**Background**
University groups and sensor makers test flight software and instruments outdoors. They need an open-frame quadcopter drone of the 1,000 mm class, measured diagonally between motors. They change boards, leads and payloads weekly, and repair the craft themselves. Planned volume is 100 a year.

**Goals**
- Carry 1.5 kg of payload, including the customer's sensor unit.
- Fly for 20 minutes with the sensor unit alone.
- Full thrust at least 1.7 times take-off weight.
- Flight controller and its plugs reachable by hand, with nothing removed.
- Propellers and motors replaceable without soldering.
- One action by hand cuts the motors and outlets off from the batteries.
- Compass heading within 10 degrees at hover current, where the earth's level field is 20 µT.

**Constraints**
- Take-off mass: at most 10 kg.
- Width: at most 1,400 mm square in flight, and 900 mm square packed for a van without tools.
- Standing on level ground, 180 mm clear under the lowest hanging part.
- Landing: 1 m/s at full weight, without damage.
- Sensor unit: 68 x 138 x 52 mm, 320 g, with four M3 threads in its underside on 44 x 110 mm. Its 32 mm window, recessed 3 mm, looks straight down, 30 mm from one end. Its view, 70 degrees across the craft and 50 along it, must stay free.
- Dry-weather flying; spray from wet crops must not stop a motor.
- Works cost: at most 3,000 euros each, with at most 15,000 euros of tooling in all.

# The design

**What the brief asks of each rotor and leg**

1. **Loads.** I allow 7.7 kg for the craft with packs, 0.3 kg of it for leads, so it takes off at 9.2 kg, or 90.3 N. Hover needs 22.6 N a rotor, and the thrust target 38.4 N. I design for 40 N. A landing at 1 m/s brings ½ × 9.2 × 1² = 4.6 J.

**Lifting 9.2 kg on two packs**

2. **Rotors of 540 mm.** Neighbouring motors stand 707 mm apart, so the discs clear each other by 167 mm. The width limit would allow 690 mm, but then only 17 mm would remain. At 400 mm the same lift takes 540/400 = 1.35 times the ideal power, which the flight time can't spare.

3. **Direct drive.** A winding of 125 rpm/V gives 60/(2π × 125) = 0.076 N m/A, so 16 A makes 1.2 N m. That turns the rotor at 4,400 rpm for 40 N. Hover at full weight takes 1.2 × 22.6/40 = 0.68 N m. A stator 12 mm tall is rated for only 0.6 N m, so this one is 15 mm tall at the same rpm/V, for 0.6 × 15/12 = 0.75 N m and about 0.2 kg more in all. A gear would add wear and noise for torque that a taller stator can give.

4. **Packs in series.** Two 22.2 V, 8 Ah packs give 44.4 V. Full power is then 64 A; in parallel it would be 128 A, with heavier leads and plugs. An 80 A fuse joins the packs. Each arm has a 25 A fuse.

**Arms sized against the shaking in hover**

5. **Carbon tube, 25 x 21 mm.** From socket mouth to motor is 293 mm. Full thrust bends the tube with 40 × 293 = 11,700 N mm, or 15 MPa on 770 mm³, so stiffness decides. On a rigid root the first mode is near 76 Hz, against 55 turns a second in hover. A 20 mm tube with the same wall has 0.48 of the stiffness and falls to about 53 Hz. The arms rise 4.5 degrees, which costs 0.3% of the lift.

6. **Bolted arms, folding blades.** Arm hinges would bring play and cost. With one blade of each propeller turned forward and one back, both lie inward along the arm. The craft then measures about 780 mm square over the pod noses.

7. **Clamped ends with a pin.** Slit sockets grip the ground tube all round. At each end a screw with a 3 mm pilot enters a reamed hole in the tube and sets the angle, so the motor doesn't lean sideways. Spigots on the corner blocks pass the arm's pull to both body plates.

**A pod that cools, and a propeller that comes off whole**

8. **One aluminium housing** clamps the tube, seats the motor and cools the speed controller through a 1 mm pad. The motor plugs onto the controller with three pins. A gasket guards the seam, and the pod breathes at its nose.

9. **Lift path.** Two 8 x 16 x 5 mm bearings stand 18.5 mm apart. Lift goes from the shaft's clip through the lower bearing, a spacer and the upper bearing into a lip of the motor base, so no press fit has to hold it.

10. **Blade pivots.** A blade of about 27 g, centred 115 mm out, pulls with 0.027 × 461² × 0.115 = 660 N. It turns on an 8 mm steel bush, clamped metal to metal between hub and plate. A wave spring alone sets the friction, so screw preload never squeezes the plastic.

**An open bay, and a clear view down**

11. **Body.** Two 260 mm plates stand 41 mm apart. The top has a 184 x 196 mm opening over the 76 x 72 mm controller. A lid would keep rain out, but it would have to come off for every lead.

12. **Aluminium plates, 2 mm.** Carbon plates would save about 0.2 kg, which the mass limit doesn't need if the estimate holds. Laser-cut aluminium takes folds and clinch nuts, and suits the cost aim.

13. **Tray and legs.** The packs lie left and right on the tray with the sensor between them. A 42 mm opening clears lines 45 degrees out from the window's rim; the view's corner needs 40. The skids, 508 mm apart, stay outside the view.

14. **Carbon legs, 16 x 13 mm.** With about 150 N/mm of vertical stiffness a leg, a 1 m/s landing gives √(2 × 4,600 × 600)/4 = 590 N a leg. At the rail clamp that is 590 × sin 20° × 282/227 = 250 MPa. Aluminium tube of this size would add 0.2 kg to legs and skids, and would stay bent after a harder landing.

15. **Leads and compass.** Arm leads run inside the tubes. The packs' plus and minus leads run tied together under the floor, so their fields largely cancel. The compass stands 90 mm above the top plate on a mast, clocked by dowels and a cone-point screw.

**Making 100 a year**

- Plates, walls and tray: laser-cut, folded where needed. No tooling.
- Blocks, sockets, pods, hubs and leg brackets: milled 6061. Slits and screws lie where a saw and drill reach.
- Motor bases, bells and shafts: turned, with bearing seats cut in one chucking.
- Covers, tees, rail clamps and compass case: printed PA12, because moulds for each would use up the tooling money.
- Blades and skid caps: moulded. Blades need a repeatable aerofoil, and 800 a year carry two moulds.
- Bought: carbon tubes cut and drilled by their maker, wound stators, magnets, bearings, packs, plugs, radios.

**Assembly and service**

1. Fit fuse, walls, socket bracket, leg brackets, posts and hangers to the floor. Lacquer the boards with their sockets masked, then stack them.
2. Stand the corner blocks loose on their lower spigots, close the top plate, then tighten them.
3. Balance each bell, build its motor, screw that to its pod and plug on the controller, lacquered like the bay's boards.
4. At each arm, pin the tube, pinch it, then screw down the flange. Draw the leads through, fit the pod, put silicone grease on the plugs and plug in.
5. Hang the tray; add legs, skids, caps and mast.
6. Fit the balanced propellers, then the packs.

A propeller comes off with four screws. For a motor, open the pod, unplug the controller, lift off its thermal pad and take out four screws. Packs come out for charging. Lacquer and grease come in the box, for each new board and each plug that was pulled in the bay.

**Check against the brief**

- Payload, 1.5 kg: met in thrust, 160 N against 90.3 N of weight. Load beyond the sensor unit has no threads of its own and is strapped to the tray's slots; motor heat in long hover at full weight to be tested, above all in wind, which takes 0.68 × ∛(28/22)² = 0.80 N m, over the motor's 0.75. The stator must therefore grow to 17 mm, for 0.6 × 17/12 = 0.85 N m.
- Flight time, 20 minutes: missed. Full thrust's 64 A scales to 22 A at 8.0 kg; I allow 28 A for wind and control, so 8 Ah lasts 17 minutes to flat packs, or 14 with a fifth left. To keep that fifth, each pack must hold 28 × 20/60/0.8 = 11.7 Ah with the craft still at 8.0 kg, stiffer arm roots and taller stators included; lithium-ion cells may do it, if they fit the tray, hold enough voltage for full thrust at 64 A, and their steel cans don't mislead the compass.
- Thrust ratio: not shown. 160/90.3 = 1.77 against 1.7 rests on estimates, so the craft must be weighed and a rotor's thrust measured at 16 A.
- Take-off mass: open until weighed, 9.2 kg by estimate against 10 kg; 0.3 kg more would still leave a ratio of 1.72.
- Width: met, about 1,250 mm in flight against 1,400 mm, and 780 mm packed against 900 mm.
- Hand access: met, the opening leaves at least 54 mm on each side of the controller.
- Replacement without soldering: met, propellers are screwed on and motors also plug in.
- Isolation: met by pulling the main plug. The packs' own leads stay live.
- Heading: to be tested; I estimate 8 degrees at 35 A, which hover at full weight takes in wind.
- Ground clearance: met, about 210 mm under the receiver's aerials, against 180 mm.
- Landing: to be tested. The printed rail clamps are the weak point, with about 880 N each at 1 m/s. The skids also bend until the printed tees, 1.8 mm up, strike flat ground. The strength of both prints must be worked out before release, and they must be milled if it falls short.
- Sensor fit and view: met, its 68 mm fits the 96 mm between the hangers, and the tray clears 45 degrees against 40. Any further load must keep out of the view.
- Spray: to be tested. The pods are guarded, but the bay is open for access. Its boards are therefore lacquered and their plugs greased, and the customer does so again after each change. Whether the buyer will rely on that is still to be asked; if not, the bay needs a splash guard that a hand can pass.
- Cost and tooling: not costed; both must be added up against 3,000 and 15,000 euros before release. Sheet-metal plates, printed small parts and only three moulded shapes serve them.

One more need is missed: arms clear of the shaking in hover. The real arm roots give, so I expect the arms' mode at 55 to 61 Hz, below the 73 turns a second of full thrust. Hover at full weight already turns the rotors at 55, and wind takes them to 55 × ∛(28/22) = 60. Bells and propellers are therefore balanced, and a tap test must confirm the figure. The arm roots must be stiffened by what that test shows.

The model that follows doesn't have stiffer arm roots, taller stators or larger packs yet. The arm roots, the stators and the tests of motor heat and spray hold up its release, because a failure there can drop the craft. So do the packs, because flights fall short of the 20 minutes until they change. The strength of the printed clamps and tees, and the costing, must be settled before release too.

design.py (build123d, millimetres) builds the pieces and their assembly, and ends with product, the parts list, where each made piece names the folder of its shop programs. Its other words: bodies: what moves as one, the first standing still; joins: how the copies of a body hold; joints: a tree, each at 0 in the pose drawn; holds_by: the pair that keeps a setting, or hand, or load; cables: drawn only; order: each copy with the way it comes from, and how far; show: about six seconds of the product at work; carries: the load of its use; yearly: how many are made in a year; spec: the ratings, loads, sizes and flows of such a product; drives: what moves each axis; tools: tool points with their payload; balances: it walks, flies, swims or balances. Part 1 of 4:

FILE: design.py
"""Open-frame quadcopter of the 1,000 mm class: box body, four tube arms, folding propellers, skid gear."""
import math
from functools import cache

from build123d import *


# Threads and their holes
PITCH = {3: 0.5, 4: 0.7, 5: 0.8, 6: 1.0}
CLEAR = {3: 3.4, 4: 4.5, 6: 6.5}
SINK_D = 6.8  # seat of an ISO 10642 M3 head
LEAD_IN = 0.4
TUBE_PLAY = 0.08  # a bored clamp over ground carbon tube
PRINT_PLAY = 0.3
SLIT, PRINT_SLIT = 1.2, 2
PEM_HOLE = 4.2  # for M3 clinch nuts and standoffs
TAPPING_CLEAR, TAPPING_PILOT = 2.5, 1.7  # for 2.2 tapping screws

BODY, BODY_CUT, BODY_H, BODY_Z, PLATE = 260, 23, 45, 396, 2
FLOOR_Z, DECK_Z, BAY_H = BODY_Z + PLATE, BODY_Z + BODY_H, BODY_H - 2 * PLATE
OPENING_X, OPENING_Y, OPENING_CUT = 184, 196, 42
WALL_L, WALL_T, WALL_H = 207, 1.5, BAY_H - 0.4
WALL_FOOT, WALL_FOOT_L, WALL_SCREW_X, WALL_SCREW_IN = 15, 120, 45, 9
STUD_R, STUD_D, STUD_H, STUD_THREAD, STUD_KEY = 154, 9, 10, 8, 3
SPIGOT_D, SPIGOT_H, SPIGOT_HOLE = 6.9, 1.8, 7.1  # a block's two spigots pass its arm's pull to the plates
POST_R, POST_D, POST_TAP = 119, 8, 8
FLOOR_WINDOW_X, FLOOR_WINDOW = 92, (22, 70)
GROMMETS, GROMMET_HOLE, GROMMET_BORE = [(-38, -99), (0, -99)], 25, 19  # an XT90 passes the bare hole
DATA_GROMMET_AT, DATA_GROMMET_HOLE, DATA_LEAD_D = (38, -101), 15, 3
BUTTON_AT, BUTTON_HOLE = (0, 103), 7.2
ARROW_AT, ARROW_R, ARROW_W = (86, 56), 8, 2.5  # beside each arm the floor shows which way its rotor turns

# Arms: x runs outward from the face of the corner block
AZIMUTHS = (45, 225, 135, 315)  # rotors 1 to 4
HANDS = (1, 1, -1, -1)  # 1 turns anticlockwise, seen from above
ARM_ROOT, ARM_Z, DIHEDRAL, MOTOR_X = 166.5, 417, 4.5, 339
ARM_D, ARM_WALL = 25, 2  # carbon; the arm's first bending mode, 76 Hz on a stiff root, lies well over the 51 to 55 turns a second of hover
BLOCK_W, BLOCK_BACK, BLOCK_FRONT, BLOCK_CORNER = 35, -21.5, 1.5, 3
BLOCK_SEAT, BLOCK_SEAT_D, BLOCK_BORE, BLOCK_TAP, STUD_TAP = 12, ARM_D + 0.2, 20, 8, 8.5
BLOCK_SCREW_X, BLOCK_PIN_X = -16, -6
BLOCK_SCREWS = [(BLOCK_SCREW_X, y) for y in (12, -12)]
PILOT_D, PILOT_L, PILOT_PLAY, PILOT_SEAT = 28, 2.5, 0.04, 2.8  # it centres the socket on its block
SOCKET_D, SOCKET_L, FLANGE_W, FLANGE_H, FLANGE_T = 30, 46, 32, 37, 4
FLANGE_SCREWS = [(y, z) for y in (-12, 12) for z in (-14.5, 14.5)]
LUG_W, LUG_DROP, LUG_FILLET, LUG_CORNER = 12, 20.5, 6.5, 1.5
PINCH_DROP, PINCH_SEAT, PINCH_SPOT, SOCKET_PINCH_X = 16.3, 5, 6, (20, 38)
PIN_D, PIN_PLAY, PIN_L, PIN_THREAD, PIN_THREAD_L, PIN_KEY = 3, 0.02, 2, 5, 5, 2.5  # the pin screws that keep a motor upright
POD_PIN_IN = 5  # from the tube's end

# Motor pod: the origin is where the motor's axis meets the arm's
POD_W, NECK_W, POD_TOP, POD_RIM, POD_EDGE, POD_BLEND = 36, 31, 16, -7, 4, 6
POD_MOUTH, POD_NECK, POD_BACK, POD_FRONT = -78, -50, -38, 22
SLEEVE_D, POD_GROOVES, POD_GROOVE_W, POD_GROOVE_DEEP = 30.5, (-75, -64, -53), 1.5, 0.7
POD_PINCH_X, POD_SLIT_END, POD_SAW_D, SLIT_TOP = (-69.5, -58.5), -58, 40, -11.5
POD_SEAT, POD_WAY_D, POD_WAY_Z = -42, 16, 2.5  # the arm's plug passes the way
ARM_LEAD_D, SIGNAL_LEAD_D = 3.2, 2.4
WAY_PLUS, WAY_MINUS, WAY_SIGNAL = (2.2, 5.5), (-2.2, 5.5), (-2.5, 0.5)  # y and z of the leads in the way's bush
POD_ROOM_BACK, POD_ROOM_W, POD_ROOM_CORNER, POD_CEILING = -35.5, 30.6, 5.2, 11
NOSE_W, NOSE_SHOULDER, NOSE_TIP, NOSE_TIP_W, NOSE_BOTTOM, ROOF_TOP = 38, 28, 39, 18, -15, 13
COVER_WALL, BELLY_Z, BELLY_W, BELLY_RIBS = 1.8, -12, 26, 9
COVER_SCREWS, COVER_BOSS_D, COVER_HEAD_Z = [(-30.5, 10.5), (17.5, -10.5)], 7, -10
GASKET_T, GASKET_SQUEEZE, PAD_T, NOSE_GAP = 2, 0.65, 1, 0.5
CAN_D, CAN_L, CAN_BACK, CAN_LEGS, CUSHION = 12.5, 25, -25, 5, (10, 10, 8)  # the speed controller's capacitor
CAN_Z = BELLY_Z + COVER_WALL + CAN_D / 2
JOINT_ROOM = (5.5, 1.5)  # diameter and depth over a soldered lead
LENS_W, LENS_H, LENS_T, LENS_Z = 10, 16, 2, 1
ARM_L = BLOCK_SEAT + MOTOR_X + POD_SEAT
POD_PIN_X = POD_SEAT - POD_PIN_IN

# Motor, in the pod's coordinates
MOTOR_D, BASE_D, BASE_TOP = 60, 58, 19.5
BASE_SPIGOT_D, BASE_SPIGOT_Z, FOOT_PCD = 20, 14.5, 30
SPIGOT_RELIEF = 0.3  # under the spigot's end, so that the motor seats on its flange alone
POD_PILOT_Z = BASE_SPIGOT_Z - SPIGOT_RELIEF
VENTS, VENT_D, VENT_R, PHASE_HOLE = 15, 6, 23, 4
PHASE_PIN_D, PHASE_PIN_Z, PHASE_SOCKET_D, PHASE_SOCKET_L = 2, 5, 3, 6  # the motor plugs into its speed controller
PHASE_SOCKET_HOLE, SLEEVE_HEAD_D, SLEEVE_BORE = PHASE_SOCKET_D + 0.1, VENT_D + 0.08, PHASE_PIN_D - 0.01
STATOR_D, STATOR_BORE, STATOR_YOKE_D, STATOR_Z, STATOR_H, SLOTS = 52.2, 22, 35, 22.5, 15, 24
END_TURNS, POLES, MAGNET_T, MAGNET_W = 2.5, 28, 2, 4.6
BEARING_BORE, BEARING_D, BEARING_W, BEARING_RING = 8, 16, 5, 10.6  # 688ZZ
BEARING_ZS, LIP_D, LIP_T = (BASE_SPIGOT_Z, 33), 13.5, 1.5
SHAFT_END, SHAFT_SEAT_D, SHAFT_HEAD_D, SHAFT_HEAD_H = 11.8, 10, 12, 2
SHIM_T, CLIP_GROOVE_D, CLIP_T = 0.5, 6, 0.7  # for a DIN 6799 clip 6
PRELOAD_H = 1.2  # the fitted height of the bearings' wave spring, half of its free one
RING_BORE, RING_Z, RING_TOP, RING_PLAY, SHAFT_PRESS = 57, 20.2, 40.5, 0.05, 0.025
BELL_TOP, BELL_SPIGOT_Z, BELL_BORE, BELL_BOSS_D, BELL_BOSS_TOP = 43.3, 37.7, 53.5, 30, 47.5
BELL_WINDOWS, WINDOW_IN, WINDOW_OUT, SPOKE_W, SPOKE_SWEEP, WINDOW_CORNER = 6, 16.5, 26.3, 3, 25, 1.7

# Propeller
PIVOT_R = 19.5
BUSH_D, BUSH_PLAY, BUSH_BORE, BUSH_SEAT, BUSH_EDGE = 8, 0.04, 4.2, 1.5, 0.3  # a pivot's screw clamps plate, bush and hub metal to metal
HUB_W, HUB_DISC_D, HUB_TOP, HUB_POST_D, HUB_FILLET = 18, 31, 52, 10, 5.5
HUB_PCD, HUB_SCREW_ANGLE, HUB_PLATE_WAIST = 23, 68, 14  # the hub screws come out past the plate's waist
WASHER_D, WASHER_T, ROOT_D, ROOT_T, HUB_PLATE_W, HUB_PLATE_T = 16, 1, 19, 5, 17, 3
PIVOT_SHIM_T, WAVE_SPRING = 0.3, (12, 8.5, 1.7)  # the spring sets the blade's friction, 0.08 N m, and follows the plastics as they settle
BLADE_Z = HUB_TOP + WASHER_T + ROOT_T / 2
PIVOT_SHIM_Z = HUB_TOP + 2 * WASHER_T + ROOT_T
HUB_PLATE_Z = PIVOT_SHIM_Z + PIVOT_SHIM_T + WAVE_SPRING[2]
HUB_PLATE_TOP = HUB_PLATE_Z + HUB_PLATE_T
BUSH_L = HUB_PLATE_Z - HUB_TOP + BUSH_SEAT
HUB_BOTTOM, HUB_SPAN = 44, BELL_BOSS_D + 1.4  # the hub's ends reach down beside the bell's boss
HUB_PIN_D, HUB_PIN_TOP, HUB_WASHER = 6, HUB_PLATE_TOP - 0.3, (9, 3.2, 0.8)
HUB_ANGLES, BLADE_LAGS = (83, 85, 97, 95), ((5, 0.5), (0.5, 1), (-0.5, 5), (-2, -1))
FOLD_AHEAD, FOLD_BACK = 134, 100.5  # where a blade meets its hub
BLADE_ROWS = [  # radius; leading edge y, z; trailing edge y, z; thickness, land at the edges, camber
    (19.5, 8, 0, -8, 0, 4.4, 2.8, 0),
    (25, 8.2, 0, -8.2, 0, 4.4, 2.8, 0),
    (31, 8.6, 0.2, -9, -0.3, 4.4, 2.7, 0),
    (38, 9.8, 1.4, -13, -2.8, 4.4, 2.2, 0.2),
    (48, 13, 3.8, -20.5, -7.5, 4.4, 1.3, 0.7),
    (60, 16, 5.2, -25.5, -10, 4.3, 1, 1.2),
    (75, 17.5, 5.6, -26.5, -10, 4.1, 0.9, 1.4),
    (95, 17.5, 5.4, -25.5, -8.2, 3.7, 0.9, 1.4),
    (120, 16.5, 4.9, -23, -6, 3.3, 0.9, 1.3),
    (150, 15.3, 4.2, -19.5, -4.3, 2.9, 0.9, 1.1),
    (180, 14, 3.6, -16.3, -3.1, 2.5, 0.9, 1),
    (210, 12.2, 3, -13.5, -2.2, 2.2, 0.9, 0.8),
    (235, 10, 2.4, -12, -1.7, 1.9, 0.9, 0.7),
    (250, 8, 1.4, -11.3, -1.9, 1.7, 0.9, 0.6),
    (260, 6.2, 0, -11.2, -2.6, 1.5, 0.9, 0.4),
    (266, 4.2, -1.2, -10.8, -3.3, 1.4, 0.9, 0.3),
    (270, 1, -2.3, -9, -3.7, 1.3, 0.9, 0.2),
]
AEROFOIL = [(0, 0), (0.2, 0.38), (0.45, 0.78), (0.68, 1), (0.86, 0.84), (0.96, 0.42), (1, 0)]  # share of the chord from behind, share of the thickness
ROOT_DRAFT, ROOT_BORE = 2, BUSH_D + 0.2
MARK_X, MARK_L, MARK_W, MARK_TOP = 13, 10, 5, 2.7  # the raised arrow on a blade's root

# Landing gear
LEG_X, LEG_Y, SPLAY, SWING = 116, 77, 20, 8
LEG_D, LEG_WALL, SKID_Z, SKID_L = 16, 1.5, 13, 468
BRACKET_X, BRACKET_W, BRACKET_HEAD, BRACKET_END, BRACKET_NECK_D = (-21, 12), 29, -15, -38, 21
BRACKET_SEAT, BRACKET_BORE, BRACKET_LUG, BRACKET_PINCH, BRACKET_TAP = -7, 13, 16.5, (-12, -29), 7
BRACKET_SCREWS = [(x, y) for x in (-13, 5) for y in (-11, 11)]
CLAMP_WALL, EAR_D, EAR_T, NUT_POCKET = 3, 9.5, 12, 5.8
TEE_RUN, TEE_BRANCH, TEE_SEAT, TEE_GRIP, SKID_BOLT_GRIP = 34, 34, 11, 9, 20
TEE_BOLTS = [(13.5, 25), (-13.5, 25)]  # across and along the branch
SKID_BOLT_HOLE = 3.2  # a third screw goes through the skid
RAIL_RUN, RAIL_BRANCH, RAIL_SEAT, RAIL_GRIP = 20, 28, 15.5, 15.4
RAIL_BOLTS = [(0, 12), (0, 22)]  # the second also pins the rail
RAIL_D, RAIL_WALL, RAIL_Z, RAIL_SCREW_X = 12, 1, 287, 42
RAIL_SLEEVE_D, RAIL_WASHER = 5, (7, 3.2, 0.5)  # the sleeve keeps the tray's screw from crushing the rail
CAP_D, CAP_L, CAP_DEPTH, CAP_GRIP = 26, 34, 27, 1
CAP_STEPS = [(21, 0), (22, 8), (CAP_D, 10), (CAP_D, 23), (22, 24), (21, 32), (17, CAP_L)]  # diameter, from the mouth
LEG_DOWN = Vector(math.sin(math.radians(SPLAY)) * math.cos(math.radians(SWING)), -math.sin(math.radians(SPLAY)) * math.sin(math.radians(SWING)), -math.cos(math.radians(SPLAY)))
LEG_REACH = (SKID_Z - BODY_Z) / LEG_DOWN.Z
LEG_L = LEG_REACH + BRACKET_SEAT - TEE_SEAT
FOOT = Vector(LEG_X, LEG_Y, BODY_Z) + LEG_DOWN * LEG_REACH
KNEE = Vector(LEG_X, LEG_Y, BODY_Z) + LEG_DOWN * ((RAIL_Z - BODY_Z) / LEG_DOWN.Z)
RAIL_L = 2 * (KNEE.X - RAIL_SEAT)

# Tray and what it carries
TRAY_W, TRAY_L, TRAY_Z, TRAY_TONGUE = 254, 246, RAIL_Z + RAIL_D / 2, (90, 7)
TRAY_TOP = TRAY_Z + PLATE
CHEEK_L, CHEEK_H, CHEEK_CUT, RELIEF = 184, 42, 10, (6, 3)
STRAP_W, STRAP_T, STRAP_YS, STRAP_WINDOW = 20, 1.2, (-38, 38), (10, 24, 26)
HANGER_D, HANGER_X, HANGER_Y = 10, 53, 84
HANGERS = [(x * HANGER_X, y * HANGER_Y) for x in (1, -1) for y in (1, -1)]
PACK_W, PACK_L, PACK_H, PACK_X, PACK_CORNER, GRIP_T, GRIP = 62, 180, 52, 91, 4, 1.5, (60, 178)
PACK_Z = TRAY_TOP + GRIP_T
PACK_TOP = PACK_Z + PACK_H
XT90, XT90_NOSE, XT90_PITCH, PACK_PLUG_L = (32, 21, 10), 8, 10, 29
PANEL_X, PANEL_DROP, PANEL_TAB, PANEL_FOOT = 36, 17, (44, 28), 18  # the packs' sockets hang under the body's far edge
PANEL_FLANGE, PANEL_BODY, PANEL_SCREW_X = (3, 42, 14), (19, 23, 12), 16.5  # a panel-mount XT90
PANEL_WINDOW = [size + 0.4 for size in PANEL_BODY[1:]]
FUSE, FUSE_Y, FUSE_SCREW_X, FUSE_FOOT = (52, 24, 16), 62, 17, 3  # under the floor, between the packs
FUSE_SCREWS = [(x * FUSE_SCREW_X, FUSE_Y) for x in (1, -1)]
MONITOR, MONITOR_AT = (20, 16, 12), (81, -77)
PAYLOAD_W, PAYLOAD_H, PAYLOAD_YS = 68, 52, (-108, 30)
PAYLOAD_SCREWS = [(x, y) for x in (-22, 22) for y in (-95, 15)]
SIGHT_AT, SIGHT_D, SIGHT_RECESS, SIGHT_BEVEL = (0, 0), 32, 3, 2  # the payload's window looks down from under the craft's middle, where no lead or strap hangs
SIGHT_HOLE = SIGHT_D + 2 * (SIGHT_RECESS + PLATE)  # in the tray; its edge lies 45 degrees out from the window's rim
LOOP_Z, LOOP_H = 304, 16
PAIR_AT, PAIR_ANGLE, PAIR_L, TIE_XS = (58, -37, 372), 110, 58, (12, 46)  # the packs' two main leads run tied together under the floor
TIE_W, TIE_T, TIE_HEAD = 3.6, 1.1, (6, 6, 4)

# Boards
VOLTS, ESC_AMPS = 44.4, 16  # each speed controller measures its current, and holds its motor to this
FULL_AMPS = 4 * ESC_AMPS
BOARD_T, BOARD_HOLE, STACK = 1.6, 3.2, 64
WIRE_HOLE = {0.1: 0.6, 1: 1.6, 2: 2.4, 2.5: 2.7, 6: 4}  # by the lead's section in square millimetres
STACK_HOLES = [(x * STACK / 2, y * STACK / 2) for x in (1, -1) for y in (1, -1)]
STANDOFF_H, DAMPER_D, DAMPER_H, TABLE_T, SPACER_H = 6, 8, 10, 1.5, 6
POWER_BOARD, CONTROLLER = (104, 92), (76, 72)
POWER_Z = BODY_Z + STANDOFF_H
TABLE_Z = POWER_Z + BOARD_T + DAMPER_H
CONTROLLER_Z = TABLE_Z + TABLE_T + SPACER_H
ESC_BACK, ESC_SHOULDER, ESC_TIP, ESC_W, ESC_TIP_W = -34.7, 26, 36, 29.4, 13
ESC_Z = POD_CEILING - PAD_T
ESC_PLUS, ESC_MINUS, ESC_SIGNAL = (-31, 3), (-31, -3.5), (-31.5, -10.5)
OUTLET_AT = (41, 20)  # an arm's socket on the power board
MAIN_PADS, PAYLOAD_PADS, ACCESSORY_PADS = ((-19, -39), (2, -39)), ((16, -41), (23, -41)), ((-38, -41), (-31, -41))
MAIN_LEAD_D, PAYLOAD_LEAD_D, ACCESSORY_LEAD_D = 5, 3.6, 4.5
CLEAT_X, CLEAT_Y, CLEAT_W, CLEAT_H, CLEAT_SQUEEZE = (-44, 29), -56, 8, 8, 0.5
CLEAT_SCREWS = [(-25, CLEAT_Y), (9.5, CLEAT_Y)]
FEED_PADS, SENSE_PADS, SPARE_PADS, MIDDLE_PAD = ((47, 3), (47, -3)), (-47, 0), ((-22, 41), (-14, 41)), (-3, 42)
SOCKETS = {  # on the controller: pins, x, y, the way its lead leaves
    **{f"motor {motor}": (2, -34.5, 17 - 7.2 * k, 180) for k, motor in enumerate((1, 3, 2, 4))},
    "sense": (4, -34.5, -17, 180), "satellite": (10, -16, 32.5, 90), "arming": (4, 15, 32.5, 90),
    "payload": (10, -16, -32.5, 270), "radio": (6, 5, -32.5, 270), "receiver": (4, 19, -32.5, 270),
}
FEED_AT = [(27, 10), (27, -13)]  # the controller's two 5 V sockets
XT30_L, XT30_W, XT30_H, XT30_NOSE, PLUG_GRIP, BOOT_L = 12, 13, 5.2, (5, 9, 2.6), 0.04, 30
XT30_PINS, XT30_HOLE = [(-1, -2.5), (-1, 2.5)], 1.7  # minus and plus of a male XT30PW; a female one has them the other way round

# Aerials
MAST_AT, MAST_D, MAST_WALL, MAST_Z, MAST_L = (0, 112), 6, 1.5, 445, 84
FOOT_BASE_D, FOOT_BASE_H, FOOT_D, FOOT_H, FOOT_STUD, FOOT_SCREW_Z = 14, 3, 12, 18, 10, 12
PUCK_D, PUCK_Z, PUCK_SEAM, PUCK_H, PUCK_WALL, PUCK_STEM_D, PUCK_STEM_L = 48, 531, 4, 13, 1.8, 9, 18
PUCK_SCREWS, PUCK_LEAD_Z, MODULE = [(0, 18.5), (0, -18.5)], 7, (28, 28, 7)
DOWEL_D, FOOT_DOWEL_X, FOOT_DOWEL_L, FOOT_DOWEL_SEAT = 2, 5, 4, 3  # it clocks the compass's mast on the top plate
PUCK_PIN_Z, PUCK_PIN_L = -15.5, 12
MAST_SCREW_L, MAST_SCREW_TIP, POCKET_RIM = 4, 1, 1.2
MAST_GROMMET_AT, SMALL_GROMMET_HOLE, SMALL_GROMMET_BORE = (-14, 112), 7, 4.2
WHIP_AT, WHIP_Z, SMA_HOLE = (88.5, -119), 11, 6.5  # SMA bulkhead, 1/4-36
WHIP_PROFILE = [(11.5, 0), (11.5, 107), (7.2, 150), (6.2, 213), (4, 215)]  # diameter, height
RADIO, RADIO_AT = (46, 32, 12), (19, -112)
RECEIVER, RECEIVER_AT, BUZZER_AT = (36, 22, 9), (54, -69), (40, 101)
AERIAL_AT, AERIAL_GROMMET_AT, COAX_D = (0, 104), (0, 84), 1.2  # the receiver's two aerials hang under the tray, clear of all metal toward the ground
AERIAL_D, AERIAL_L, AERIAL_LEAN, AERIAL_FORK, AERIAL_SEAT, AERIAL_MOUTH = 5, 95, 45, -5, 10, 22
HOLDER, HOLDER_COLLAR_D, HOLDER_WALL, HOLDER_SCREWS = (12, 28, 6), 8, 2, [(0, 10), (0, -10)]

LOW = (Align.CENTER, Align.CENTER, Align.MIN)
HIGH = (Align.CENTER, Align.CENTER, Align.MAX)
OUTWARD, INWARD = (Align.MIN, Align.CENTER, Align.CENTER), (Align.MAX, Align.CENTER, Align.CENTER)
CUT = Mode.SUBTRACT
UP, DOWN = (0, 0, 1), (0, 0, -1)


def polar(r, angle):
    return r * math.cos(math.radians(angle)), r * math.sin(math.radians(angle))


def facing(point, way):
    """A place at point whose z axis looks along way."""
    return Plane(point, z_dir=way).location


def half_section(points):
    """The sketch of a turned piece, from (diameter, z) corners."""
    with BuildSketch(Plane.XZ) as sketch:
        with BuildLine():
            Polyline([(d / 2, z) for d, z in points], close=True)
        make_face()
    return sketch.sketch


def cut_square(w, h, cut, radius):
    """A rectangle with its corners cut off and rounded."""
    with BuildSketch() as sketch:
        Rectangle(w, h)
        chamfer(sketch.vertices(), cut)
        fillet(sketch.vertices(), radius)
    return sketch.sketch


def drop_section(plane, d, drop, lug):
    """A round clamp of diameter d that runs out into a lug below."""
    slant = math.atan2(-drop, lug / 2) + math.acos(d / 2 / math.hypot(drop, lug / 2))
    x, y = polar(d / 2, math.degrees(slant))
    with BuildSketch(plane) as sketch:
        with BuildLine():
            ThreePointArc((x, y), (0, d / 2), (-x, y))
            Polyline((-x, y), (-lug / 2, -drop), (lug / 2, -drop), (x, y))
        make_face()
        fillet(sketch.vertices().group_by(Axis.Y)[0], LUG_CORNER)
    return sketch.sketch


def holes(places, d, depth, lead_in=0):
    """Holes that run down the z axis of each place."""
    with Locations(*places):
        Cylinder(d / 2, depth, align=HIGH, mode=CUT)
        if lead_in:
            Cone(d / 2, d / 2 + lead_in, lead_in, align=HIGH, mode=CUT)


def tapped(places, d, depth):
    """Blind threads, with the tap drill's run-out under them."""
    holes(places, d, depth)
    holes(places, d - PITCH[d], depth + 2 * PITCH[d])


def pinch_holes(places, reach):
    """A pinch screw's seat, clearance hole and thread; each place lies in the slit and looks at the head."""
    holes([p * Pos(0, 0, reach) for p in places], PINCH_SPOT, reach - PINCH_SEAT)
    holes([p * Pos(0, 0, PINCH_SEAT) for p in places], CLEAR[3], PINCH_SEAT)
    holes(places, 3, reach)


def on_diagonals(points):
    """Points given along and across an arm, on all four corners of the body."""
    return [tuple((Rot(0, 0, a) * Pos(*p)).position)[:2] for a in AZIMUTHS for p in points]


# Places
SIDES = [Rot(0, 0, a) for a in (0, 90, 180, 270)]
WALLS = [s * Pos(0, -BODY / 2, FLOOR_Z) for s in SIDES]
CORNERS = [Rot(0, 0, a) * Pos(ARM_ROOT, 0, ARM_Z) for a in AZIMUTHS]
RISE = Rot(0, -DIHEDRAL, 0)
ARMS = [c * RISE for c in CORNERS]
PODS = [a * Pos(MOTOR_X, 0, 0) for a in ARMS]
HUBS = [p * Rot(0, 0, a) for p, a in zip(PODS, HUB_ANGLES)]
PIVOTS = [h * Rot(0, 0, a) * Pos(PIVOT_R, 0, 0) for h in HUBS for a in (0, 180)]
BLADES = [p * Pos(0, 0, BLADE_Z) * Rot(0, 0, HANDS[k // 2] * BLADE_LAGS[k // 2][k % 2]) for k, p in enumerate(PIVOTS)]
QUARTERS = [(1, 1), (1, -1), (-1, 1), (-1, -1)]
HIPS = [Pos(x * LEG_X, y * LEG_Y, BODY_Z) * Rot(0, 0, 90 - x * (90 + y * SWING)) for x, y in QUARTERS]
LEGS = [h * Rot(0, -SPLAY, 0) for h in HIPS]
LEG_UPS = [Vector(-x * LEG_DOWN.X, -y * LEG_DOWN.Y, -LEG_DOWN.Z) for x, y in QUARTERS]
TEES = [Plane((x * FOOT.X, y * FOOT.Y, SKID_Z), x_dir=(0, y, 0), z_dir=(u.X, 0, u.Z)).location for (x, y), u in zip(QUARTERS, LEG_UPS)]
RAIL_CLAMPS = [Plane((x * KNEE.X, y * KNEE.Y, RAIL_Z), x_dir=u, z_dir=Vector(-x, 0, 0) + u * (x * u.X)).location for (x, y), u in zip(QUARTERS, LEG_UPS)]
TEE_LEAN, RAIL_LEAN = math.degrees(math.asin(-LEG_DOWN.Y)), math.degrees(math.asin(LEG_DOWN.X))
RAILS = [Rot(0, 0, a) * Pos(-RAIL_L / 2, KNEE.Y, RAIL_Z) for a in (0, 180)]
RAIL_SCREWS = [(x * RAIL_SCREW_X, y * KNEE.Y) for x, y in QUARTERS]
WALL_SCREWS = [w * Pos(x, WALL_SCREW_IN, 0) for w in WALLS for x in (-WALL_SCREW_X, WALL_SCREW_X)]
FOOT_SCREWS = [polar(FOOT_PCD / 2, a) for a in (45, 135, 225, 315)]
HUB_SCREWS = [polar(HUB_PCD / 2, end + side * HUB_SCREW_ANGLE) for end in (0, 180) for side in (1, -1)]
VENT_HOLES = [polar(VENT_R, 180 + 360 * k / VENTS) for k in range(-1, VENTS - 1)]
PHASES = VENT_HOLES[:3]
FEEDS = [Pos(*p) for p in FEED_AT]
OUTLETS = [Pos(x * OUTLET_AT[0], y * OUTLET_AT[1]) * Rot(0, 0, 90 - 90 * x) for x, y in QUARTERS]
FLIP = Rot(180, 0, 0)
PANEL = Pos(0, BODY / 2 + PLATE, BODY_Z) * FLIP
PANEL_SCREWS = [(x * PANEL_X + side * PANEL_SCREW_X, PANEL_DROP) for x in (1, -1) for side in (1, -1)]
PACK_SOCKETS = [Pos(x * PANEL_X, BODY / 2 + PLATE + PANEL_FLANGE[0], BODY_Z - PANEL_DROP) * Rot(0, 0, -90) for x in (1, -1)]
AERIAL_HOLDER = Pos(*AERIAL_AT, TRAY_Z)
AERIAL_WAYS = [Pos(0, 0, AERIAL_FORK) * Rot(0, 180 - side * AERIAL_LEAN, 0) for side in (1, -1)]


# Body
def top_plate_outline():
    with BuildSketch() as sketch:
        add(cut_square(BODY, BODY, BODY_CUT, 2))
        add(cut_square(OPENING_X, OPENING_Y, OPENING_CUT, 8), mode=CUT)
        for points, d in ((on_diagonals([(STUD_R, 0)]), SPIGOT_HOLE), (on_diagonals([(POST_R, 0)]), CLEAR[3]), ([MAST_AT], CLEAR[6]), ([MAST_GROMMET_AT], SMALL_GROMMET_HOLE), ([WHIP_AT], SMA_HOLE)):
            with Locations(*points):
                Circle(d / 2, mode=CUT)
        with Locations(MAST_GROMMET_AT):  # the satellite lead is laid in from the opening, with its plug on
            Rectangle(SMALL_GROMMET_BORE, MAST_GROMMET_AT[1] - OPENING_Y / 2 + 1, align=(Align.CENTER, Align.MAX), mode=CUT)
        with Locations((MAST_AT[0] + FOOT_DOWEL_X / 2, MAST_AT[1])):  # a notch for the mast foot's dowel
            SlotCenterToCenter(FOOT_DOWEL_X + 0.4, DOWEL_D + 0.1, mode=CUT)
    return sketch.sketch


def make_top_plate():
    with BuildPart() as plate:
        extrude(top_plate_outline(), PLATE)
    return plate.part


def turn_arrow():
    """Half a circle with a head, anticlockwise."""
    with BuildSketch() as arrow:
        Circle(ARROW_R + ARROW_W / 2)
        Circle(ARROW_R - ARROW_W / 2, mode=CUT)
        Rectangle(4 * ARROW_R, 2 * ARROW_R, align=(Align.CENTER, Align.MAX), mode=CUT)
        with Locations((-ARROW_R, 0)):
            Polygon((-1.5 * ARROW_W, 0), (0, -2.5 * ARROW_W), (1.5 * ARROW_W, 0), align=None)
    return arrow.sketch


def bottom_plate_outline():
    small = on_diagonals([(POST_R, 0)]) + HANGERS
    small += [tuple(p.position)[:2] for p in WALL_SCREWS + [h * Pos(*s) for h in HIPS for s in BRACKET_SCREWS]]
    arrows = {1: turn_arrow(), -1: mirror(turn_arrow(), Plane.YZ)}
    with BuildSketch() as sketch:
        add(cut_square(BODY, BODY, BODY_CUT, 2))
        for points, d in ((small, CLEAR[3]), (on_diagonals([(ARM_ROOT + x, y) for x, y in BLOCK_SCREWS]), CLEAR[4]), (on_diagonals([(ARM_ROOT + BLOCK_PIN_X, 0)]), PIN_THREAD + 0.5),
                          (on_diagonals([(ARM_ROOT + BLOCK_SCREW_X, 0)]), SPIGOT_HOLE), (STACK_HOLES + CLEAT_SCREWS + FUSE_SCREWS, PEM_HOLE), (GROMMETS, GROMMET_HOLE),
                          ([DATA_GROMMET_AT], DATA_GROMMET_HOLE), ([AERIAL_GROMMET_AT], SMALL_GROMMET_HOLE), ([BUTTON_AT], BUTTON_HOLE)):
            with Locations(*points):
                Circle(d / 2, mode=CUT)
        with GridLocations(2 * FLOOR_WINDOW_X, 0, 2, 1):
            RectangleRounded(*FLOOR_WINDOW, 8, mode=CUT)
        for azimuth, hand in zip(AZIMUTHS, HANDS):
            with Locations(tuple(math.copysign(v, side) for v, side in zip(ARROW_AT, polar(1, azimuth)))):
                add(arrows[hand], mode=CUT)
    return sketch.sketch


def make_bottom_plate():
    with BuildPart() as plate:
        extrude(bottom_plate_outline(), PLATE)
    return plate.part


def make_side_wall():
    """Stands on its foot, with its outer face at y = 0."""
    with BuildPart() as wall:
        with BuildSketch(Plane.YZ):
            with BuildLine():
                FilletPolyline((0, WALL_H), (0, 0), (WALL_FOOT, 0), radius=2 * WALL_T)
                FilletPolyline((WALL_T, WALL_H), (WALL_T, WALL_T), (WALL_FOOT, WALL_T), radius=WALL_T)
                Line((0, WALL_H), (WALL_T, WALL_H))
                Line((WALL_FOOT, 0), (WALL_FOOT, WALL_T))
            make_face()
        extrude(amount=WALL_FOOT_L / 2, both=True)
        with BuildSketch(Plane.XZ):
            with Locations((0, WALL_H / 2)):
                Rectangle(WALL_L, WALL_H)
            Rectangle(WALL_FOOT_L + 2 * WALL_T, 6 * WALL_T, mode=CUT)  # bend reliefs
        extrude(amount=-WALL_T)
        holes([(x, WALL_SCREW_IN, WALL_T) for x in (-WALL_SCREW_X, WALL_SCREW_X)], PEM_HOLE, WALL_T)
    return wall.part


def make_socket_bracket():
    """Stands on its foot like a wall, with a tab for each pack's socket; a finger reaches the arming button between them."""
    width, height = PANEL_TAB
    with BuildPart() as bracket:
        with BuildSketch(Plane.YZ):
            with BuildLine():
                FilletPolyline((0, height), (0, 0), (PANEL_FOOT, 0), radius=2 * PLATE)
                FilletPolyline((PLATE, height), (PLATE, PLATE), (PANEL_FOOT, PLATE), radius=PLATE)
                Line((0, height), (PLATE, height))
                Line((PANEL_FOOT, 0), (PANEL_FOOT, PLATE))
            make_face()
        extrude(amount=PANEL_X + width / 2, both=True)
        Box(2 * PANEL_X - width, 6 * PLATE, height, align=LOW, mode=CUT)
        with Locations(*[(x * PANEL_X, 0, PANEL_DROP) for x in (1, -1)]):
            Box(PANEL_WINDOW[0], 2 * PLATE, PANEL_WINDOW[1], mode=CUT)
        holes([facing((x, PLATE, z), (0, 1, 0)) for x, z in PANEL_SCREWS], PEM_HOLE, PLATE)
        holes([(x, PLATE + WALL_SCREW_IN, PLATE) for x in (-WALL_SCREW_X, WALL_SCREW_X)], CLEAR[3], PLATE)
    return bracket.part


BLOCK_BOTTOM = FLOOR_Z - ARM_Z
SPIGOT_TOP, SPIGOT_BOTTOM = (STUD_R - ARM_ROOT, 0, BLOCK_BOTTOM + BAY_H + SPIGOT_H), (BLOCK_SCREW_X, 0, BLOCK_BOTTOM - SPIGOT_H)


def make_corner_block():
    """Its front leans back by the arms' rise; the leads pass through the tube's seat."""
    front = RISE * facing((0, 0, 0), (1, 0, 0))
    with BuildPart() as block:
        with BuildSketch(Plane.XY.offset(BLOCK_BOTTOM)):
            with Locations(((BLOCK_BACK + BLOCK_FRONT) / 2, 0)):
                RectangleRounded(BLOCK_FRONT - BLOCK_BACK, BLOCK_W, BLOCK_CORNER)
        extrude(amount=BAY_H)
        split(bisect_by=Plane(front), keep=Keep.BOTTOM)
        with Locations(Pos(*SPIGOT_TOP), Pos(*SPIGOT_BOTTOM) * FLIP):
            Cylinder(SPIGOT_D / 2, SPIGOT_H, align=HIGH)
        ends = block.faces().filter_by(Plane.XY).sort_by(Axis.Z)
        chamfer(ends[0].edges() + ends[-1].edges(), LEAD_IN)
        holes([front], PILOT_D, PILOT_SEAT, LEAD_IN)
        holes([front], BLOCK_SEAT_D, BLOCK_SEAT)
        holes([front], BLOCK_BORE, 30)
        tapped([RISE * facing((0, y, z), (1, 0, 0)) for y, z in FLANGE_SCREWS], 3, BLOCK_TAP - 1)
        tapped([SPIGOT_TOP], 4, STUD_TAP)
        tapped([Pos(x, y, BLOCK_BOTTOM) * FLIP for x, y in BLOCK_SCREWS], 4, BLOCK_TAP + 1)
        holes([Pos(BLOCK_PIN_X, 0, BLOCK_BOTTOM) * FLIP], PIN_THREAD, BLOCK_TAP)
    return block.part


STUD_RELIEF, STUD_GROOVE = (3.1, -1.5), (7, 3.5, 5)  # diameter, then heights


def make_corner_stud():
    """A tall socket screw with a finger groove, which holds the top plate."""
    (neck, under), (waist, low, high) = STUD_RELIEF, STUD_GROOVE
    with BuildPart() as stud:
        revolve(half_section([(0, -STUD_THREAD), (3, -STUD_THREAD), (4, 0.5 - STUD_THREAD), (4, under), (neck, under), (neck, 0), (STUD_D, 0), (STUD_D, low), (waist, low),
                              (waist, high), (STUD_D, high), (STUD_D, STUD_H - 2 * LEAD_IN), (STUD_D - 4 * LEAD_IN, STUD_H), (0, STUD_H)]), Axis.Z)
        extrude(hexagon(STUD_KEY, STUD_H), -STUD_KEY, mode=CUT)
        holes([(0, 0, STUD_H)], STUD_KEY, STUD_KEY + 1)
    return stud.part


def pillar(d, length):
    with BuildPart() as part:
        Cylinder(d / 2, length, align=LOW)
        chamfer(part.edges().filter_by(GeomType.CIRCLE), LEAD_IN)
        tapped([Pos(0, 0, length), FLIP], 3, POST_TAP)
    return part.part


def make_deck_post():
    return pillar(POST_D, BAY_H)


# Arm
def sleeve_outline():
    with BuildSketch(Plane.YZ) as sleeve:
        Circle(SOCKET_D / 2)
        Rectangle(LUG_W, LUG_DROP, align=(Align.CENTER, Align.MAX))
        fillet(sleeve.vertices().group_by(Axis.Y)[1], LUG_FILLET)
        fillet(sleeve.vertices().group_by(Axis.Y)[0], LUG_CORNER)
    return sleeve.sketch


def flange_outline():
    with BuildSketch(Plane.YZ) as flange:
        with Locations((0, (FLANGE_H / 2 - LUG_DROP) / 2)):
            RectangleRounded(FLANGE_W, FLANGE_H / 2 + LUG_DROP, 4)
    return flange.sketch


def make_arm_socket():
    with BuildPart() as socket:
        extrude(sleeve_outline(), SOCKET_L)
        extrude(flange_outline(), FLANGE_T)
        with BuildSketch(Plane.YZ):
            Circle((PILOT_D - PILOT_PLAY) / 2)
        extrude(amount=-PILOT_L)
        chamfer(socket.faces().sort_by(Axis.X)[0].edges(), LEAD_IN)
        holes([facing((SOCKET_L, 0, 0), (1, 0, 0))], ARM_D + TUBE_PLAY, SOCKET_L + PILOT_L, LEAD_IN)
        holes([facing((FLANGE_T, y, z), (1, 0, 0)) for y, z in FLANGE_SCREWS], CLEAR[3], FLANGE_T)
        pinch_holes([facing((x, 0, -PINCH_DROP), (0, 1, 0)) for x in SOCKET_PINCH_X], SOCKET_D / 2)
        Box(2 * SOCKET_L, SLIT, LUG_DROP, align=HIGH, mode=CUT)
    return socket.part


def tube(d, wall, length, cross_holes=(), depth=0):
    """Stock tube along x from 0; a cross hole is its x, the side that it is drilled from, and its diameter."""
    with BuildPart() as part:
        with BuildSketch(Plane.YZ):
            Circle(d / 2)
            Circle(d / 2 - wall, mode=CUT)
        extrude(amount=length)
        for x, side, hole in cross_holes:
            holes([facing(Vector(x, 0, 0) + Vector(side) * d, side)], hole, d / 2 + depth)
    return part.part


DIHEDRAL_SIN, DIHEDRAL_COS = polar(1, DIHEDRAL)[::-1]
ARM_PINS = [(BLOCK_SEAT + BLOCK_PIN_X / DIHEDRAL_COS, (-DIHEDRAL_SIN, 0, -DIHEDRAL_COS), PIN_D), (ARM_L - POD_PIN_IN, UP, PIN_D)]  # reamed in one jig
PIN_PROFILE = [(PIN_D - 0.6, -PIN_L), (PIN_D - PIN_PLAY, 0.3 - PIN_L), (PIN_D - PIN_PLAY, 0), (PIN_THREAD - 1, 0), (PIN_THREAD, 0.5), (PIN_THREAD, PIN_THREAD_L - 0.5), (PIN_THREAD - 1, PIN_THREAD_L)]
ROOT_PIN_Z = ((BLOCK_PIN_X - PIN_PROFILE[3][0] / 2) * DIHEDRAL_SIN - ARM_D / 2) / DIHEDRAL_COS


def make_arm_tube():
    return tube(ARM_D, ARM_WALL, ARM_L, ARM_PINS, ARM_D / 2)


def make_pin_screw():
    """A set screw with a fitted pilot, which clocks the arm's tube within 0.1 degrees; its shoulder lies on z = 0."""
    with BuildPart() as pin:
        revolve(half_section([(0, -PIN_L), *PIN_PROFILE, (0, PIN_THREAD_L)]), Axis.Z)
        extrude(hexagon(PIN_KEY, PIN_THREAD_L), -PIN_KEY, mode=CUT)
        holes([(0, 0, PIN_THREAD_L)], PIN_KEY, PIN_KEY + 0.7)
    return pin.part


def nose_outline(z, inset, back):
    with BuildSketch(Plane.XY.offset(z)) as sketch:
        side = [(back, NOSE_W / 2 - inset), (NOSE_SHOULDER - 0.4 * inset, NOSE_W / 2 - inset), (NOSE_TIP - inset, NOSE_TIP_W / 2 - 0.5 * inset)]
        with BuildLine():
            Polyline(*[(x, -y) for x, y in side], *side[::-1], close=True)
        make_face()
        fillet(sketch.vertices().filter_by(lambda v: v.X > back + 1), 3)
    return sketch.sketch


def pod_sleeve(inset, x=POD_MOUTH):
    return drop_section(Plane.YZ.offset(x), SLEEVE_D - 2 * inset, LUG_DROP - inset, LUG_W - inset)


def pod_plan():
    """The pod from above; it narrows toward its clamp."""
    side = [(POD_MOUTH, NECK_W / 2), (POD_NECK, NECK_W / 2), (POD_BACK, POD_W / 2), (POD_FRONT + 1, POD_W / 2)]
    with BuildSketch() as sketch:
        Polygon(*[(x, -y) for x, y in side], *side[::-1], align=None)
    return sketch.sketch


def roof_outline():
    return nose_outline(POD_CEILING, (NOSE_W - POD_W) / 2, POD_FRONT)


def pod_blend():
    """What is cut off the neck's shoulder, so that the sleeve runs into it."""
    with BuildSketch(Plane.YZ.offset(POD_NECK + POD_BLEND)) as wide:
        add(Plane.YZ.location.inverse() * pod_sleeve(0, 0))
        offset(amount=POD_BLEND)
    with BuildPart() as waste:
        with Locations((POD_NECK, 0, 0)):
            Box(POD_BLEND, 2 * POD_W, 2 * POD_W, align=OUTWARD)
        loft([pod_sleeve(0, POD_NECK), wide.sketch], ruled=True, mode=CUT)
    return waste.part


def make_pod_housing():
    """Tube clamp, motor seat and the speed controller's heat sink in one."""
    with BuildPart() as pod:
        with BuildSketch(Plane.XZ):
            Polygon((POD_NECK, -POD_TOP), (POD_BACK, -POD_TOP), (POD_BACK, POD_RIM), (POD_FRONT, POD_RIM), (POD_FRONT, POD_TOP), (POD_NECK, POD_TOP), align=None)
        extrude(amount=POD_W, both=True)
        extrude(pod_plan(), LUG_DROP, both=True, mode=Mode.INTERSECT)
        add(pod_blend(), mode=CUT)
        extrude(pod_sleeve(0), POD_NECK - POD_MOUTH)
        for x in POD_GROOVES:
            extrude(pod_sleeve(-1, x) - pod_sleeve(POD_GROOVE_DEEP, x), POD_GROOVE_W / 2, both=True, mode=CUT)
        extrude(roof_outline(), ROOF_TOP - POD_CEILING)
        with BuildSketch(Plane.YZ.offset(POD_NECK)):
            with GridLocations(POD_W, 2 * POD_TOP, 2, 2):
                RegularPolygon(POD_EDGE, 4)
        extrude(amount=NOSE_TIP - POD_NECK, mode=CUT)
        with BuildSketch(Plane.XY.offset(POD_RIM)):
            with Locations((POD_ROOM_BACK, 0)):
                RectangleRounded(2 * NOSE_TIP, POD_ROOM_W, POD_ROOM_CORNER, align=(Align.MIN, Align.CENTER))
        extrude(amount=POD_CEILING - POD_RIM, mode=CUT)
        holes([facing((POD_MOUTH, 0, 0), (-1, 0, 0))], ARM_D + TUBE_PLAY, POD_SEAT - POD_MOUTH, LEAD_IN)
        holes([facing((POD_SEAT, 0, POD_WAY_Z), (-1, 0, 0))], POD_WAY_D, 10)
        pinch_holes([facing((x, 0, -PINCH_DROP), (0, 1, 0)) for x in POD_PINCH_X], SLEEVE_D / 2)
        with BuildSketch(Plane.XZ):
            SlotCenterPoint((POD_MOUTH, SLIT_TOP - POD_SAW_D / 2), (POD_SLIT_END, SLIT_TOP - POD_SAW_D / 2), POD_SAW_D)
        extrude(amount=SLIT / 2, both=True, mode=CUT)
        roof = POD_TOP - POD_CEILING
        holes([(0, 0, POD_TOP)], BASE_SPIGOT_D, POD_TOP - POD_PILOT_Z)
        holes([(0, 0, POD_TOP)], LIP_D, roof)
        holes([(*p, POD_TOP) for p in PHASES], PHASE_HOLE, roof)
        holes([(*p, POD_TOP) for p in COVER_SCREWS], 3, roof)
        holes([(POD_PIN_X, 0, POD_TOP)], PIN_THREAD, roof)
        holes([Pos(*p, POD_CEILING) * FLIP for p in (ESC_PLUS, ESC_MINUS, ESC_SIGNAL)], *JOINT_ROOM)
        holes([Pos(*p, POD_CEILING) * FLIP for p in FOOT_SCREWS], CLEAR[3], roof, (SINK_D - CLEAR[3]) / 2)
    return pod.part


def make_pod_cover():
    """The pod's ribbed belly and its nose, which holds the position light."""
    rim, back, front = POD_RIM - GASKET_T + GASKET_SQUEEZE, POD_BACK + PRINT_PLAY, POD_FRONT + PRINT_PLAY
    floor, board = BELLY_Z + COVER_WALL, ESC_Z - BOARD_T
    with BuildPart() as cover:
        extrude(nose_outline(NOSE_BOTTOM, 0, front), POD_CEILING - NOSE_GAP - NOSE_BOTTOM)
        chamfer(cover.faces().sort_by(Axis.Z)[0].edges(), 1.5)
        with BuildSketch(Plane.YZ.offset(back)):
            Polygon((-BELLY_W / 2, BELLY_Z), (BELLY_W / 2, BELLY_Z), (POD_W / 2, rim - 1), (POD_W / 2, rim), (-POD_W / 2, rim), (-POD_W / 2, rim - 1), align=None)
        extrude(amount=front + 2 - back)
        with Locations(*[(-23 + 4.2 * k, 0, BELLY_Z) for k in range(BELLY_RIBS)]):
            Box(1.6, BELLY_W - 4, 1, align=HIGH)
        extrude(nose_outline(rim, COVER_WALL, front), POD_TOP - rim, mode=CUT)
        with Locations((POD_ROOM_BACK + 1, 0, floor)):
            Box(NOSE_SHOULDER - POD_ROOM_BACK, BELLY_W - 3, rim - floor, align=(Align.MIN, Align.CENTER, Align.MIN), mode=CUT)
        with BuildSketch(*[Plane.YZ.offset(CAN_BACK + share * CAN_L) for share in (0.25, 0.75)]):  # the capacitor's saddles
            with Locations((0, floor)):
                Rectangle(CAN_D + 2 * COVER_WALL, CAN_D / 3, align=(Align.CENTER, Align.MIN))
            with Locations((0, CAN_Z + PRINT_PLAY)):
                Circle(CAN_D / 2 + PRINT_PLAY, mode=CUT)
        extrude(amount=COVER_WALL / 2, both=True)
        with Locations(*[(*p, BELLY_Z) for p in COVER_SCREWS]):
            Cylinder(COVER_BOSS_D / 2, board - BELLY_Z, align=LOW)
            Cylinder(COVER_BOSS_D / 2 + 0.8, rim - BELLY_Z - 0.5, align=LOW)
        holes([(*p, board) for p in COVER_SCREWS], CLEAR[3], board - BELLY_Z)
        holes([(*p, COVER_HEAD_Z) for p in COVER_SCREWS], 6.2, COVER_HEAD_Z - BELLY_Z)
        with BuildSketch(Plane.YZ.offset(NOSE_TIP)):
            with Locations((0, LENS_Z)):
                RectangleRounded(LENS_W + 2 * PRINT_PLAY, LENS_H + 2 * PRINT_PLAY, 2 + PRINT_PLAY)
        extrude(amount=-LENS_T / 2, mode=CUT)
        with Locations((NOSE_TIP, 0, LENS_Z)):
            Box(3 * COVER_WALL, LENS_W - 3, LENS_H - 3, mode=CUT)
    return cover.part

def make_pod_lens():
    with BuildPart() as lens:
        with BuildSketch():
            RectangleRounded(LENS_W, LENS_H, 2)
        extrude(amount=LENS_T)
    return lens.part


def make_pod_gasket():
    """It takes up the cover's play and keeps spray out of the seam. The pod breathes at its nose, so its board is lacquered."""
    with BuildPart() as gasket:
        with BuildSketch():
            with Locations((POD_BACK + PRINT_PLAY, 0)):
                Rectangle(POD_FRONT - POD_BACK - PRINT_PLAY, POD_W, align=(Align.MIN, Align.CENTER))
            with Locations((POD_ROOM_BACK, 0)):
                RectangleRounded(2 * NOSE_TIP, POD_ROOM_W, POD_ROOM_CORNER, align=(Align.MIN, Align.CENTER), mode=CUT)
        extrude(amount=GASKET_T)
    return gasket.part


def make_lead_bush():
    """A split rubber insert in the pod's way, which keeps the weight of the arm's leads off the solder."""
    with BuildPart() as bush:
        with BuildSketch(Plane.YZ.offset(POD_SEAT)):
            with Locations((0, POD_WAY_Z)):
                Circle(POD_WAY_D / 2)
            for at, d in ((WAY_PLUS, ARM_LEAD_D), (WAY_MINUS, ARM_LEAD_D), (WAY_SIGNAL, SIGNAL_LEAD_D)):
                with Locations(at):
                    Circle(d / 2 - 0.1, mode=CUT)
        extrude(amount=6)
    return bush.part


def esc_outline(front):
    """The speed controller's shape, seen from above, as far as x = front."""
    side = [(ESC_BACK, ESC_W / 2), (ESC_SHOULDER, ESC_W / 2), (ESC_TIP, ESC_TIP_W / 2)] if front > ESC_SHOULDER else [(ESC_BACK, ESC_W / 2), (front, ESC_W / 2)]
    with BuildSketch() as sketch:
        Polygon(*[(x, -y) for x, y in side], *side[::-1], align=None)
        fillet(sketch.vertices(), 4.2)
        with Locations(*COVER_SCREWS):
            Circle(BOARD_HOLE / 2, mode=CUT)
    return sketch.sketch


def make_thermal_pad():
    with BuildPart() as pad:
        extrude(esc_outline(POD_FRONT), PAD_T)
        holes([(*p, PAD_T) for p in PHASES], PHASE_HOLE, PAD_T)
        holes([(0, 0, PAD_T)], LIP_D, PAD_T)
        with Locations((ESC_PLUS[0] + JOINT_ROOM[0] / 2, ESC_PLUS[1] + JOINT_ROOM[0] / 2)):
            Box(ESC_W, ESC_W, 2 * PAD_T, align=(Align.MAX, Align.MAX, Align.CENTER), mode=CUT)
    return pad.part


def make_capacitor_cushion():
    with BuildPart() as cushion:
        with BuildSketch():
            RectangleRounded(*CUSHION[:2], 1)
        extrude(amount=CUSHION[2])
    return cushion.part


def make_capacitor():
    with BuildPart() as can:
        Cylinder(CAN_D / 2, CAN_L, align=LOW)
        fillet(can.edges().filter_by(GeomType.CIRCLE), 0.6)
    return can.part


def make_speed_controller():  # it hangs with its parts downward
    with BuildPart() as board:
        extrude(mirror(esc_outline(ESC_TIP), Plane.XZ, mode=Mode.PRIVATE), BOARD_T, dir=(0, 0, 1))
        holes([(x, -y, BOARD_T) for x, y in (ESC_PLUS, ESC_MINUS)], WIRE_HOLE[2], BOARD_T)
        holes([(x, -y, BOARD_T) for x, y in PHASES], PHASE_SOCKET_HOLE, BOARD_T)
    return board.part


# Motor
BASE_TUBE_TOP = BEARING_ZS[1] + BEARING_W + LIP_T
BASE_OUTSIDE = [(BASE_SPIGOT_D - 0.7, BASE_SPIGOT_Z), (BASE_SPIGOT_D - 0.04, BASE_SPIGOT_Z + 0.33), (BASE_SPIGOT_D - 0.04, POD_TOP), (BASE_D - 2, POD_TOP), (BASE_D, POD_TOP + 1), (BASE_D, BASE_TOP),
                (STATOR_YOKE_D, BASE_TOP), (STATOR_YOKE_D, STATOR_Z), (STATOR_BORE - 0.04, STATOR_Z), (STATOR_BORE - 0.04, BASE_TUBE_TOP - 0.5), (STATOR_BORE - 1.04, BASE_TUBE_TOP)]
BASE_INSIDE = [(BEARING_D + 0.6, BASE_SPIGOT_Z), (BEARING_D, BASE_SPIGOT_Z + 0.3), (BEARING_D, BASE_TUBE_TOP - LIP_T), (LIP_D, BASE_TUBE_TOP - LIP_T), (LIP_D, BASE_TUBE_TOP)]


def make_motor_base():
    """The lip over the upper bearing takes the lift."""
    with BuildPart() as base:
        revolve(half_section(BASE_OUTSIDE + BASE_INSIDE[::-1]), Axis.Z)
        holes([(*p, BASE_TOP) for p in VENT_HOLES], VENT_D, BASE_TOP - POD_TOP)
        holes([(*p, STATOR_Z) for p in FOOT_SCREWS], 3, STATOR_Z - POD_TOP)
    return base.part


def make_lead_sleeve():
    """The PTFE body of a feed-through: its head is pressed into a vent of the motor's base, and its shank slips into the pod."""
    with BuildPart() as sleeve:
        revolve(half_section([(SLEEVE_BORE, POD_CEILING), (PHASE_HOLE - 1, POD_CEILING), (PHASE_HOLE - 0.2, POD_CEILING + 0.4), (PHASE_HOLE - 0.2, POD_TOP), (SLEEVE_HEAD_D, POD_TOP),
                              (SLEEVE_HEAD_D, BASE_TOP - 1), (SLEEVE_BORE, BASE_TOP - 1)]), Axis.Z)
    return sleeve.part


def make_phase_pin():
    with BuildPart() as pin:
        with Locations((0, 0, PHASE_PIN_Z)):
            Cylinder(PHASE_PIN_D / 2, BASE_TOP - PHASE_PIN_Z, align=LOW)
        chamfer(pin.edges().sort_by(Axis.Z)[0], 0.5)
    return pin.part


def teeth_outline():
    with BuildSketch() as sketch:
        Circle(STATOR_D / 2)
        Circle(STATOR_D / 2 - 1, mode=CUT)
        with PolarLocations(STATOR_D / 2, SLOTS, 180 / SLOTS):
            Rectangle(4, 1.6, mode=CUT)
        with PolarLocations((STATOR_D + STATOR_YOKE_D) / 4 - 0.4, SLOTS):
            Rectangle((STATOR_D - STATOR_YOKE_D) / 2, 2.2)
        Circle(STATOR_YOKE_D / 2)
        Circle(STATOR_BORE / 2, mode=CUT)
    return sketch.sketch


def make_stator_core():
    with BuildPart() as core:
        extrude(teeth_outline(), STATOR_H)
    return core.part


def make_stator_winding():
    with BuildPart() as winding:
        with BuildSketch(Plane.YZ.offset(STATOR_YOKE_D / 2 + 0.3)) as coil:
            with Locations((0, STATOR_H / 2)):
                SlotOverall(STATOR_H + 2 * END_TURNS, 4.4, rotation=90)
                Rectangle(2.2, STATOR_H, mode=CUT)
        one = extrude(coil.sketch, 6.8, mode=Mode.PRIVATE)
        with PolarLocations(0, SLOTS):
            add(one)
        revolve(half_section([(37, -2.2), (40, -2.2), (40, -0.6), (37, -0.6)]), Axis.Z)
    return winding.part


def make_magnet_set():
    with BuildPart() as magnets:
        with BuildSketch():
            Circle(RING_BORE / 2 - 0.02)
            Circle(RING_BORE / 2 - MAGNET_T, mode=CUT)
        extrude(amount=STATOR_H)
        with PolarLocations(RING_BORE / 2 - 1, POLES):
            with Locations((0, 0, 0.8)):
                Box(2 * MAGNET_T, math.pi * (RING_BORE - MAGNET_T) / POLES - MAGNET_W, STATOR_H, align=LOW, mode=CUT)
    return magnets.part


def make_flux_ring():
    with BuildPart() as ring:
        revolve(half_section([(RING_BORE, RING_Z), (MOTOR_D - 0.6, RING_Z), (MOTOR_D, RING_Z + 0.3), (MOTOR_D, RING_TOP), (RING_BORE + 0.6, RING_TOP), (RING_BORE, RING_TOP - 0.3)]), Axis.Z)
    return ring.part


BELL_OUTSIDE = [(RING_BORE - 0.6, BELL_SPIGOT_Z), (RING_BORE - RING_PLAY, BELL_SPIGOT_Z + 0.3), (RING_BORE - RING_PLAY, RING_TOP), (MOTOR_D, RING_TOP), (MOTOR_D, BELL_TOP - 1.2),
                (MOTOR_D - 2.4, BELL_TOP), (BELL_BOSS_D + 2, BELL_TOP), (BELL_BOSS_D, BELL_TOP + 1), (BELL_BOSS_D, BELL_BOSS_TOP)]
BELL_INSIDE = [(BELL_BORE, BELL_SPIGOT_Z), (BELL_BORE, RING_TOP + 0.3), (SHAFT_SEAT_D, RING_TOP + 0.3), (SHAFT_SEAT_D, BELL_BOSS_TOP - 0.3), (SHAFT_SEAT_D + 0.6, BELL_BOSS_TOP)]


def bell_windows():
    """Swept spokes make the bell a fan for the windings."""
    with BuildSketch() as sketch:
        Circle(WINDOW_OUT)
        Circle(WINDOW_IN, mode=CUT)
        with PolarLocations((WINDOW_IN + WINDOW_OUT) / 2, BELL_WINDOWS):
            Rectangle(2 * (WINDOW_OUT - WINDOW_IN), SPOKE_W, rotation=SPOKE_SWEEP, mode=CUT)
        fillet(sketch.vertices(), WINDOW_CORNER)
    return sketch.sketch


def make_bell():
    with BuildPart() as bell:
        revolve(half_section(BELL_OUTSIDE + BELL_INSIDE[::-1]), Axis.Z)
        extrude(Pos(0, 0, RING_TOP) * bell_windows(), BELL_TOP - RING_TOP, mode=CUT)
        holes([(*p, BELL_BOSS_TOP) for p in HUB_SCREWS], 3, BELL_BOSS_TOP - RING_TOP)
    return bell.part


CLIP_TOP = BASE_SPIGOT_Z - SHIM_T
PRELOAD_Z = BEARING_ZS[1] + BEARING_W
SHAFT_SHOULDER = PRELOAD_Z + PRELOAD_H


def shaft_profile(stock=0.0):
    """(diameter, z) from the clip's end to the head; stock is left on the ground diameters."""
    journal, seat, head, top = BEARING_BORE + stock, SHAFT_SEAT_D + SHAFT_PRESS + stock, SHAFT_HEAD_D - 0.04 + stock, BELL_BOSS_TOP + SHAFT_HEAD_H
    return [(journal - 0.8, SHAFT_END), (journal, SHAFT_END + 0.4), (journal, CLIP_TOP - CLIP_T - 0.05), (CLIP_GROOVE_D, CLIP_TOP - CLIP_T - 0.05), (CLIP_GROOVE_D, CLIP_TOP), (journal, CLIP_TOP),
            (journal, SHAFT_SHOULDER), (seat - 0.6, SHAFT_SHOULDER), (seat, SHAFT_SHOULDER + 0.3), (seat, BELL_BOSS_TOP), (head, BELL_BOSS_TOP), (head, top - 0.4), (head - 0.8, top)]


def make_motor_shaft():  # its head carries the bell's lift and centres the hub
    with BuildPart() as shaft:
        revolve(half_section([(0, SHAFT_END), *shaft_profile(), (0, BELL_BOSS_TOP + SHAFT_HEAD_H)]), Axis.Z)
    return shaft.part


def ring(d, bore, height):
    with BuildPart() as part:
        with BuildSketch():
            Circle(d / 2)
            Circle(bore / 2, mode=CUT)
        extrude(amount=height)
    return part.part


SPACER_D, SPACER_L = BEARING_D - 0.1, BEARING_ZS[1] - BEARING_ZS[0] - BEARING_W


def make_bearing_spacer():  # between the outer rings
    return ring(SPACER_D, LIP_D, SPACER_L)
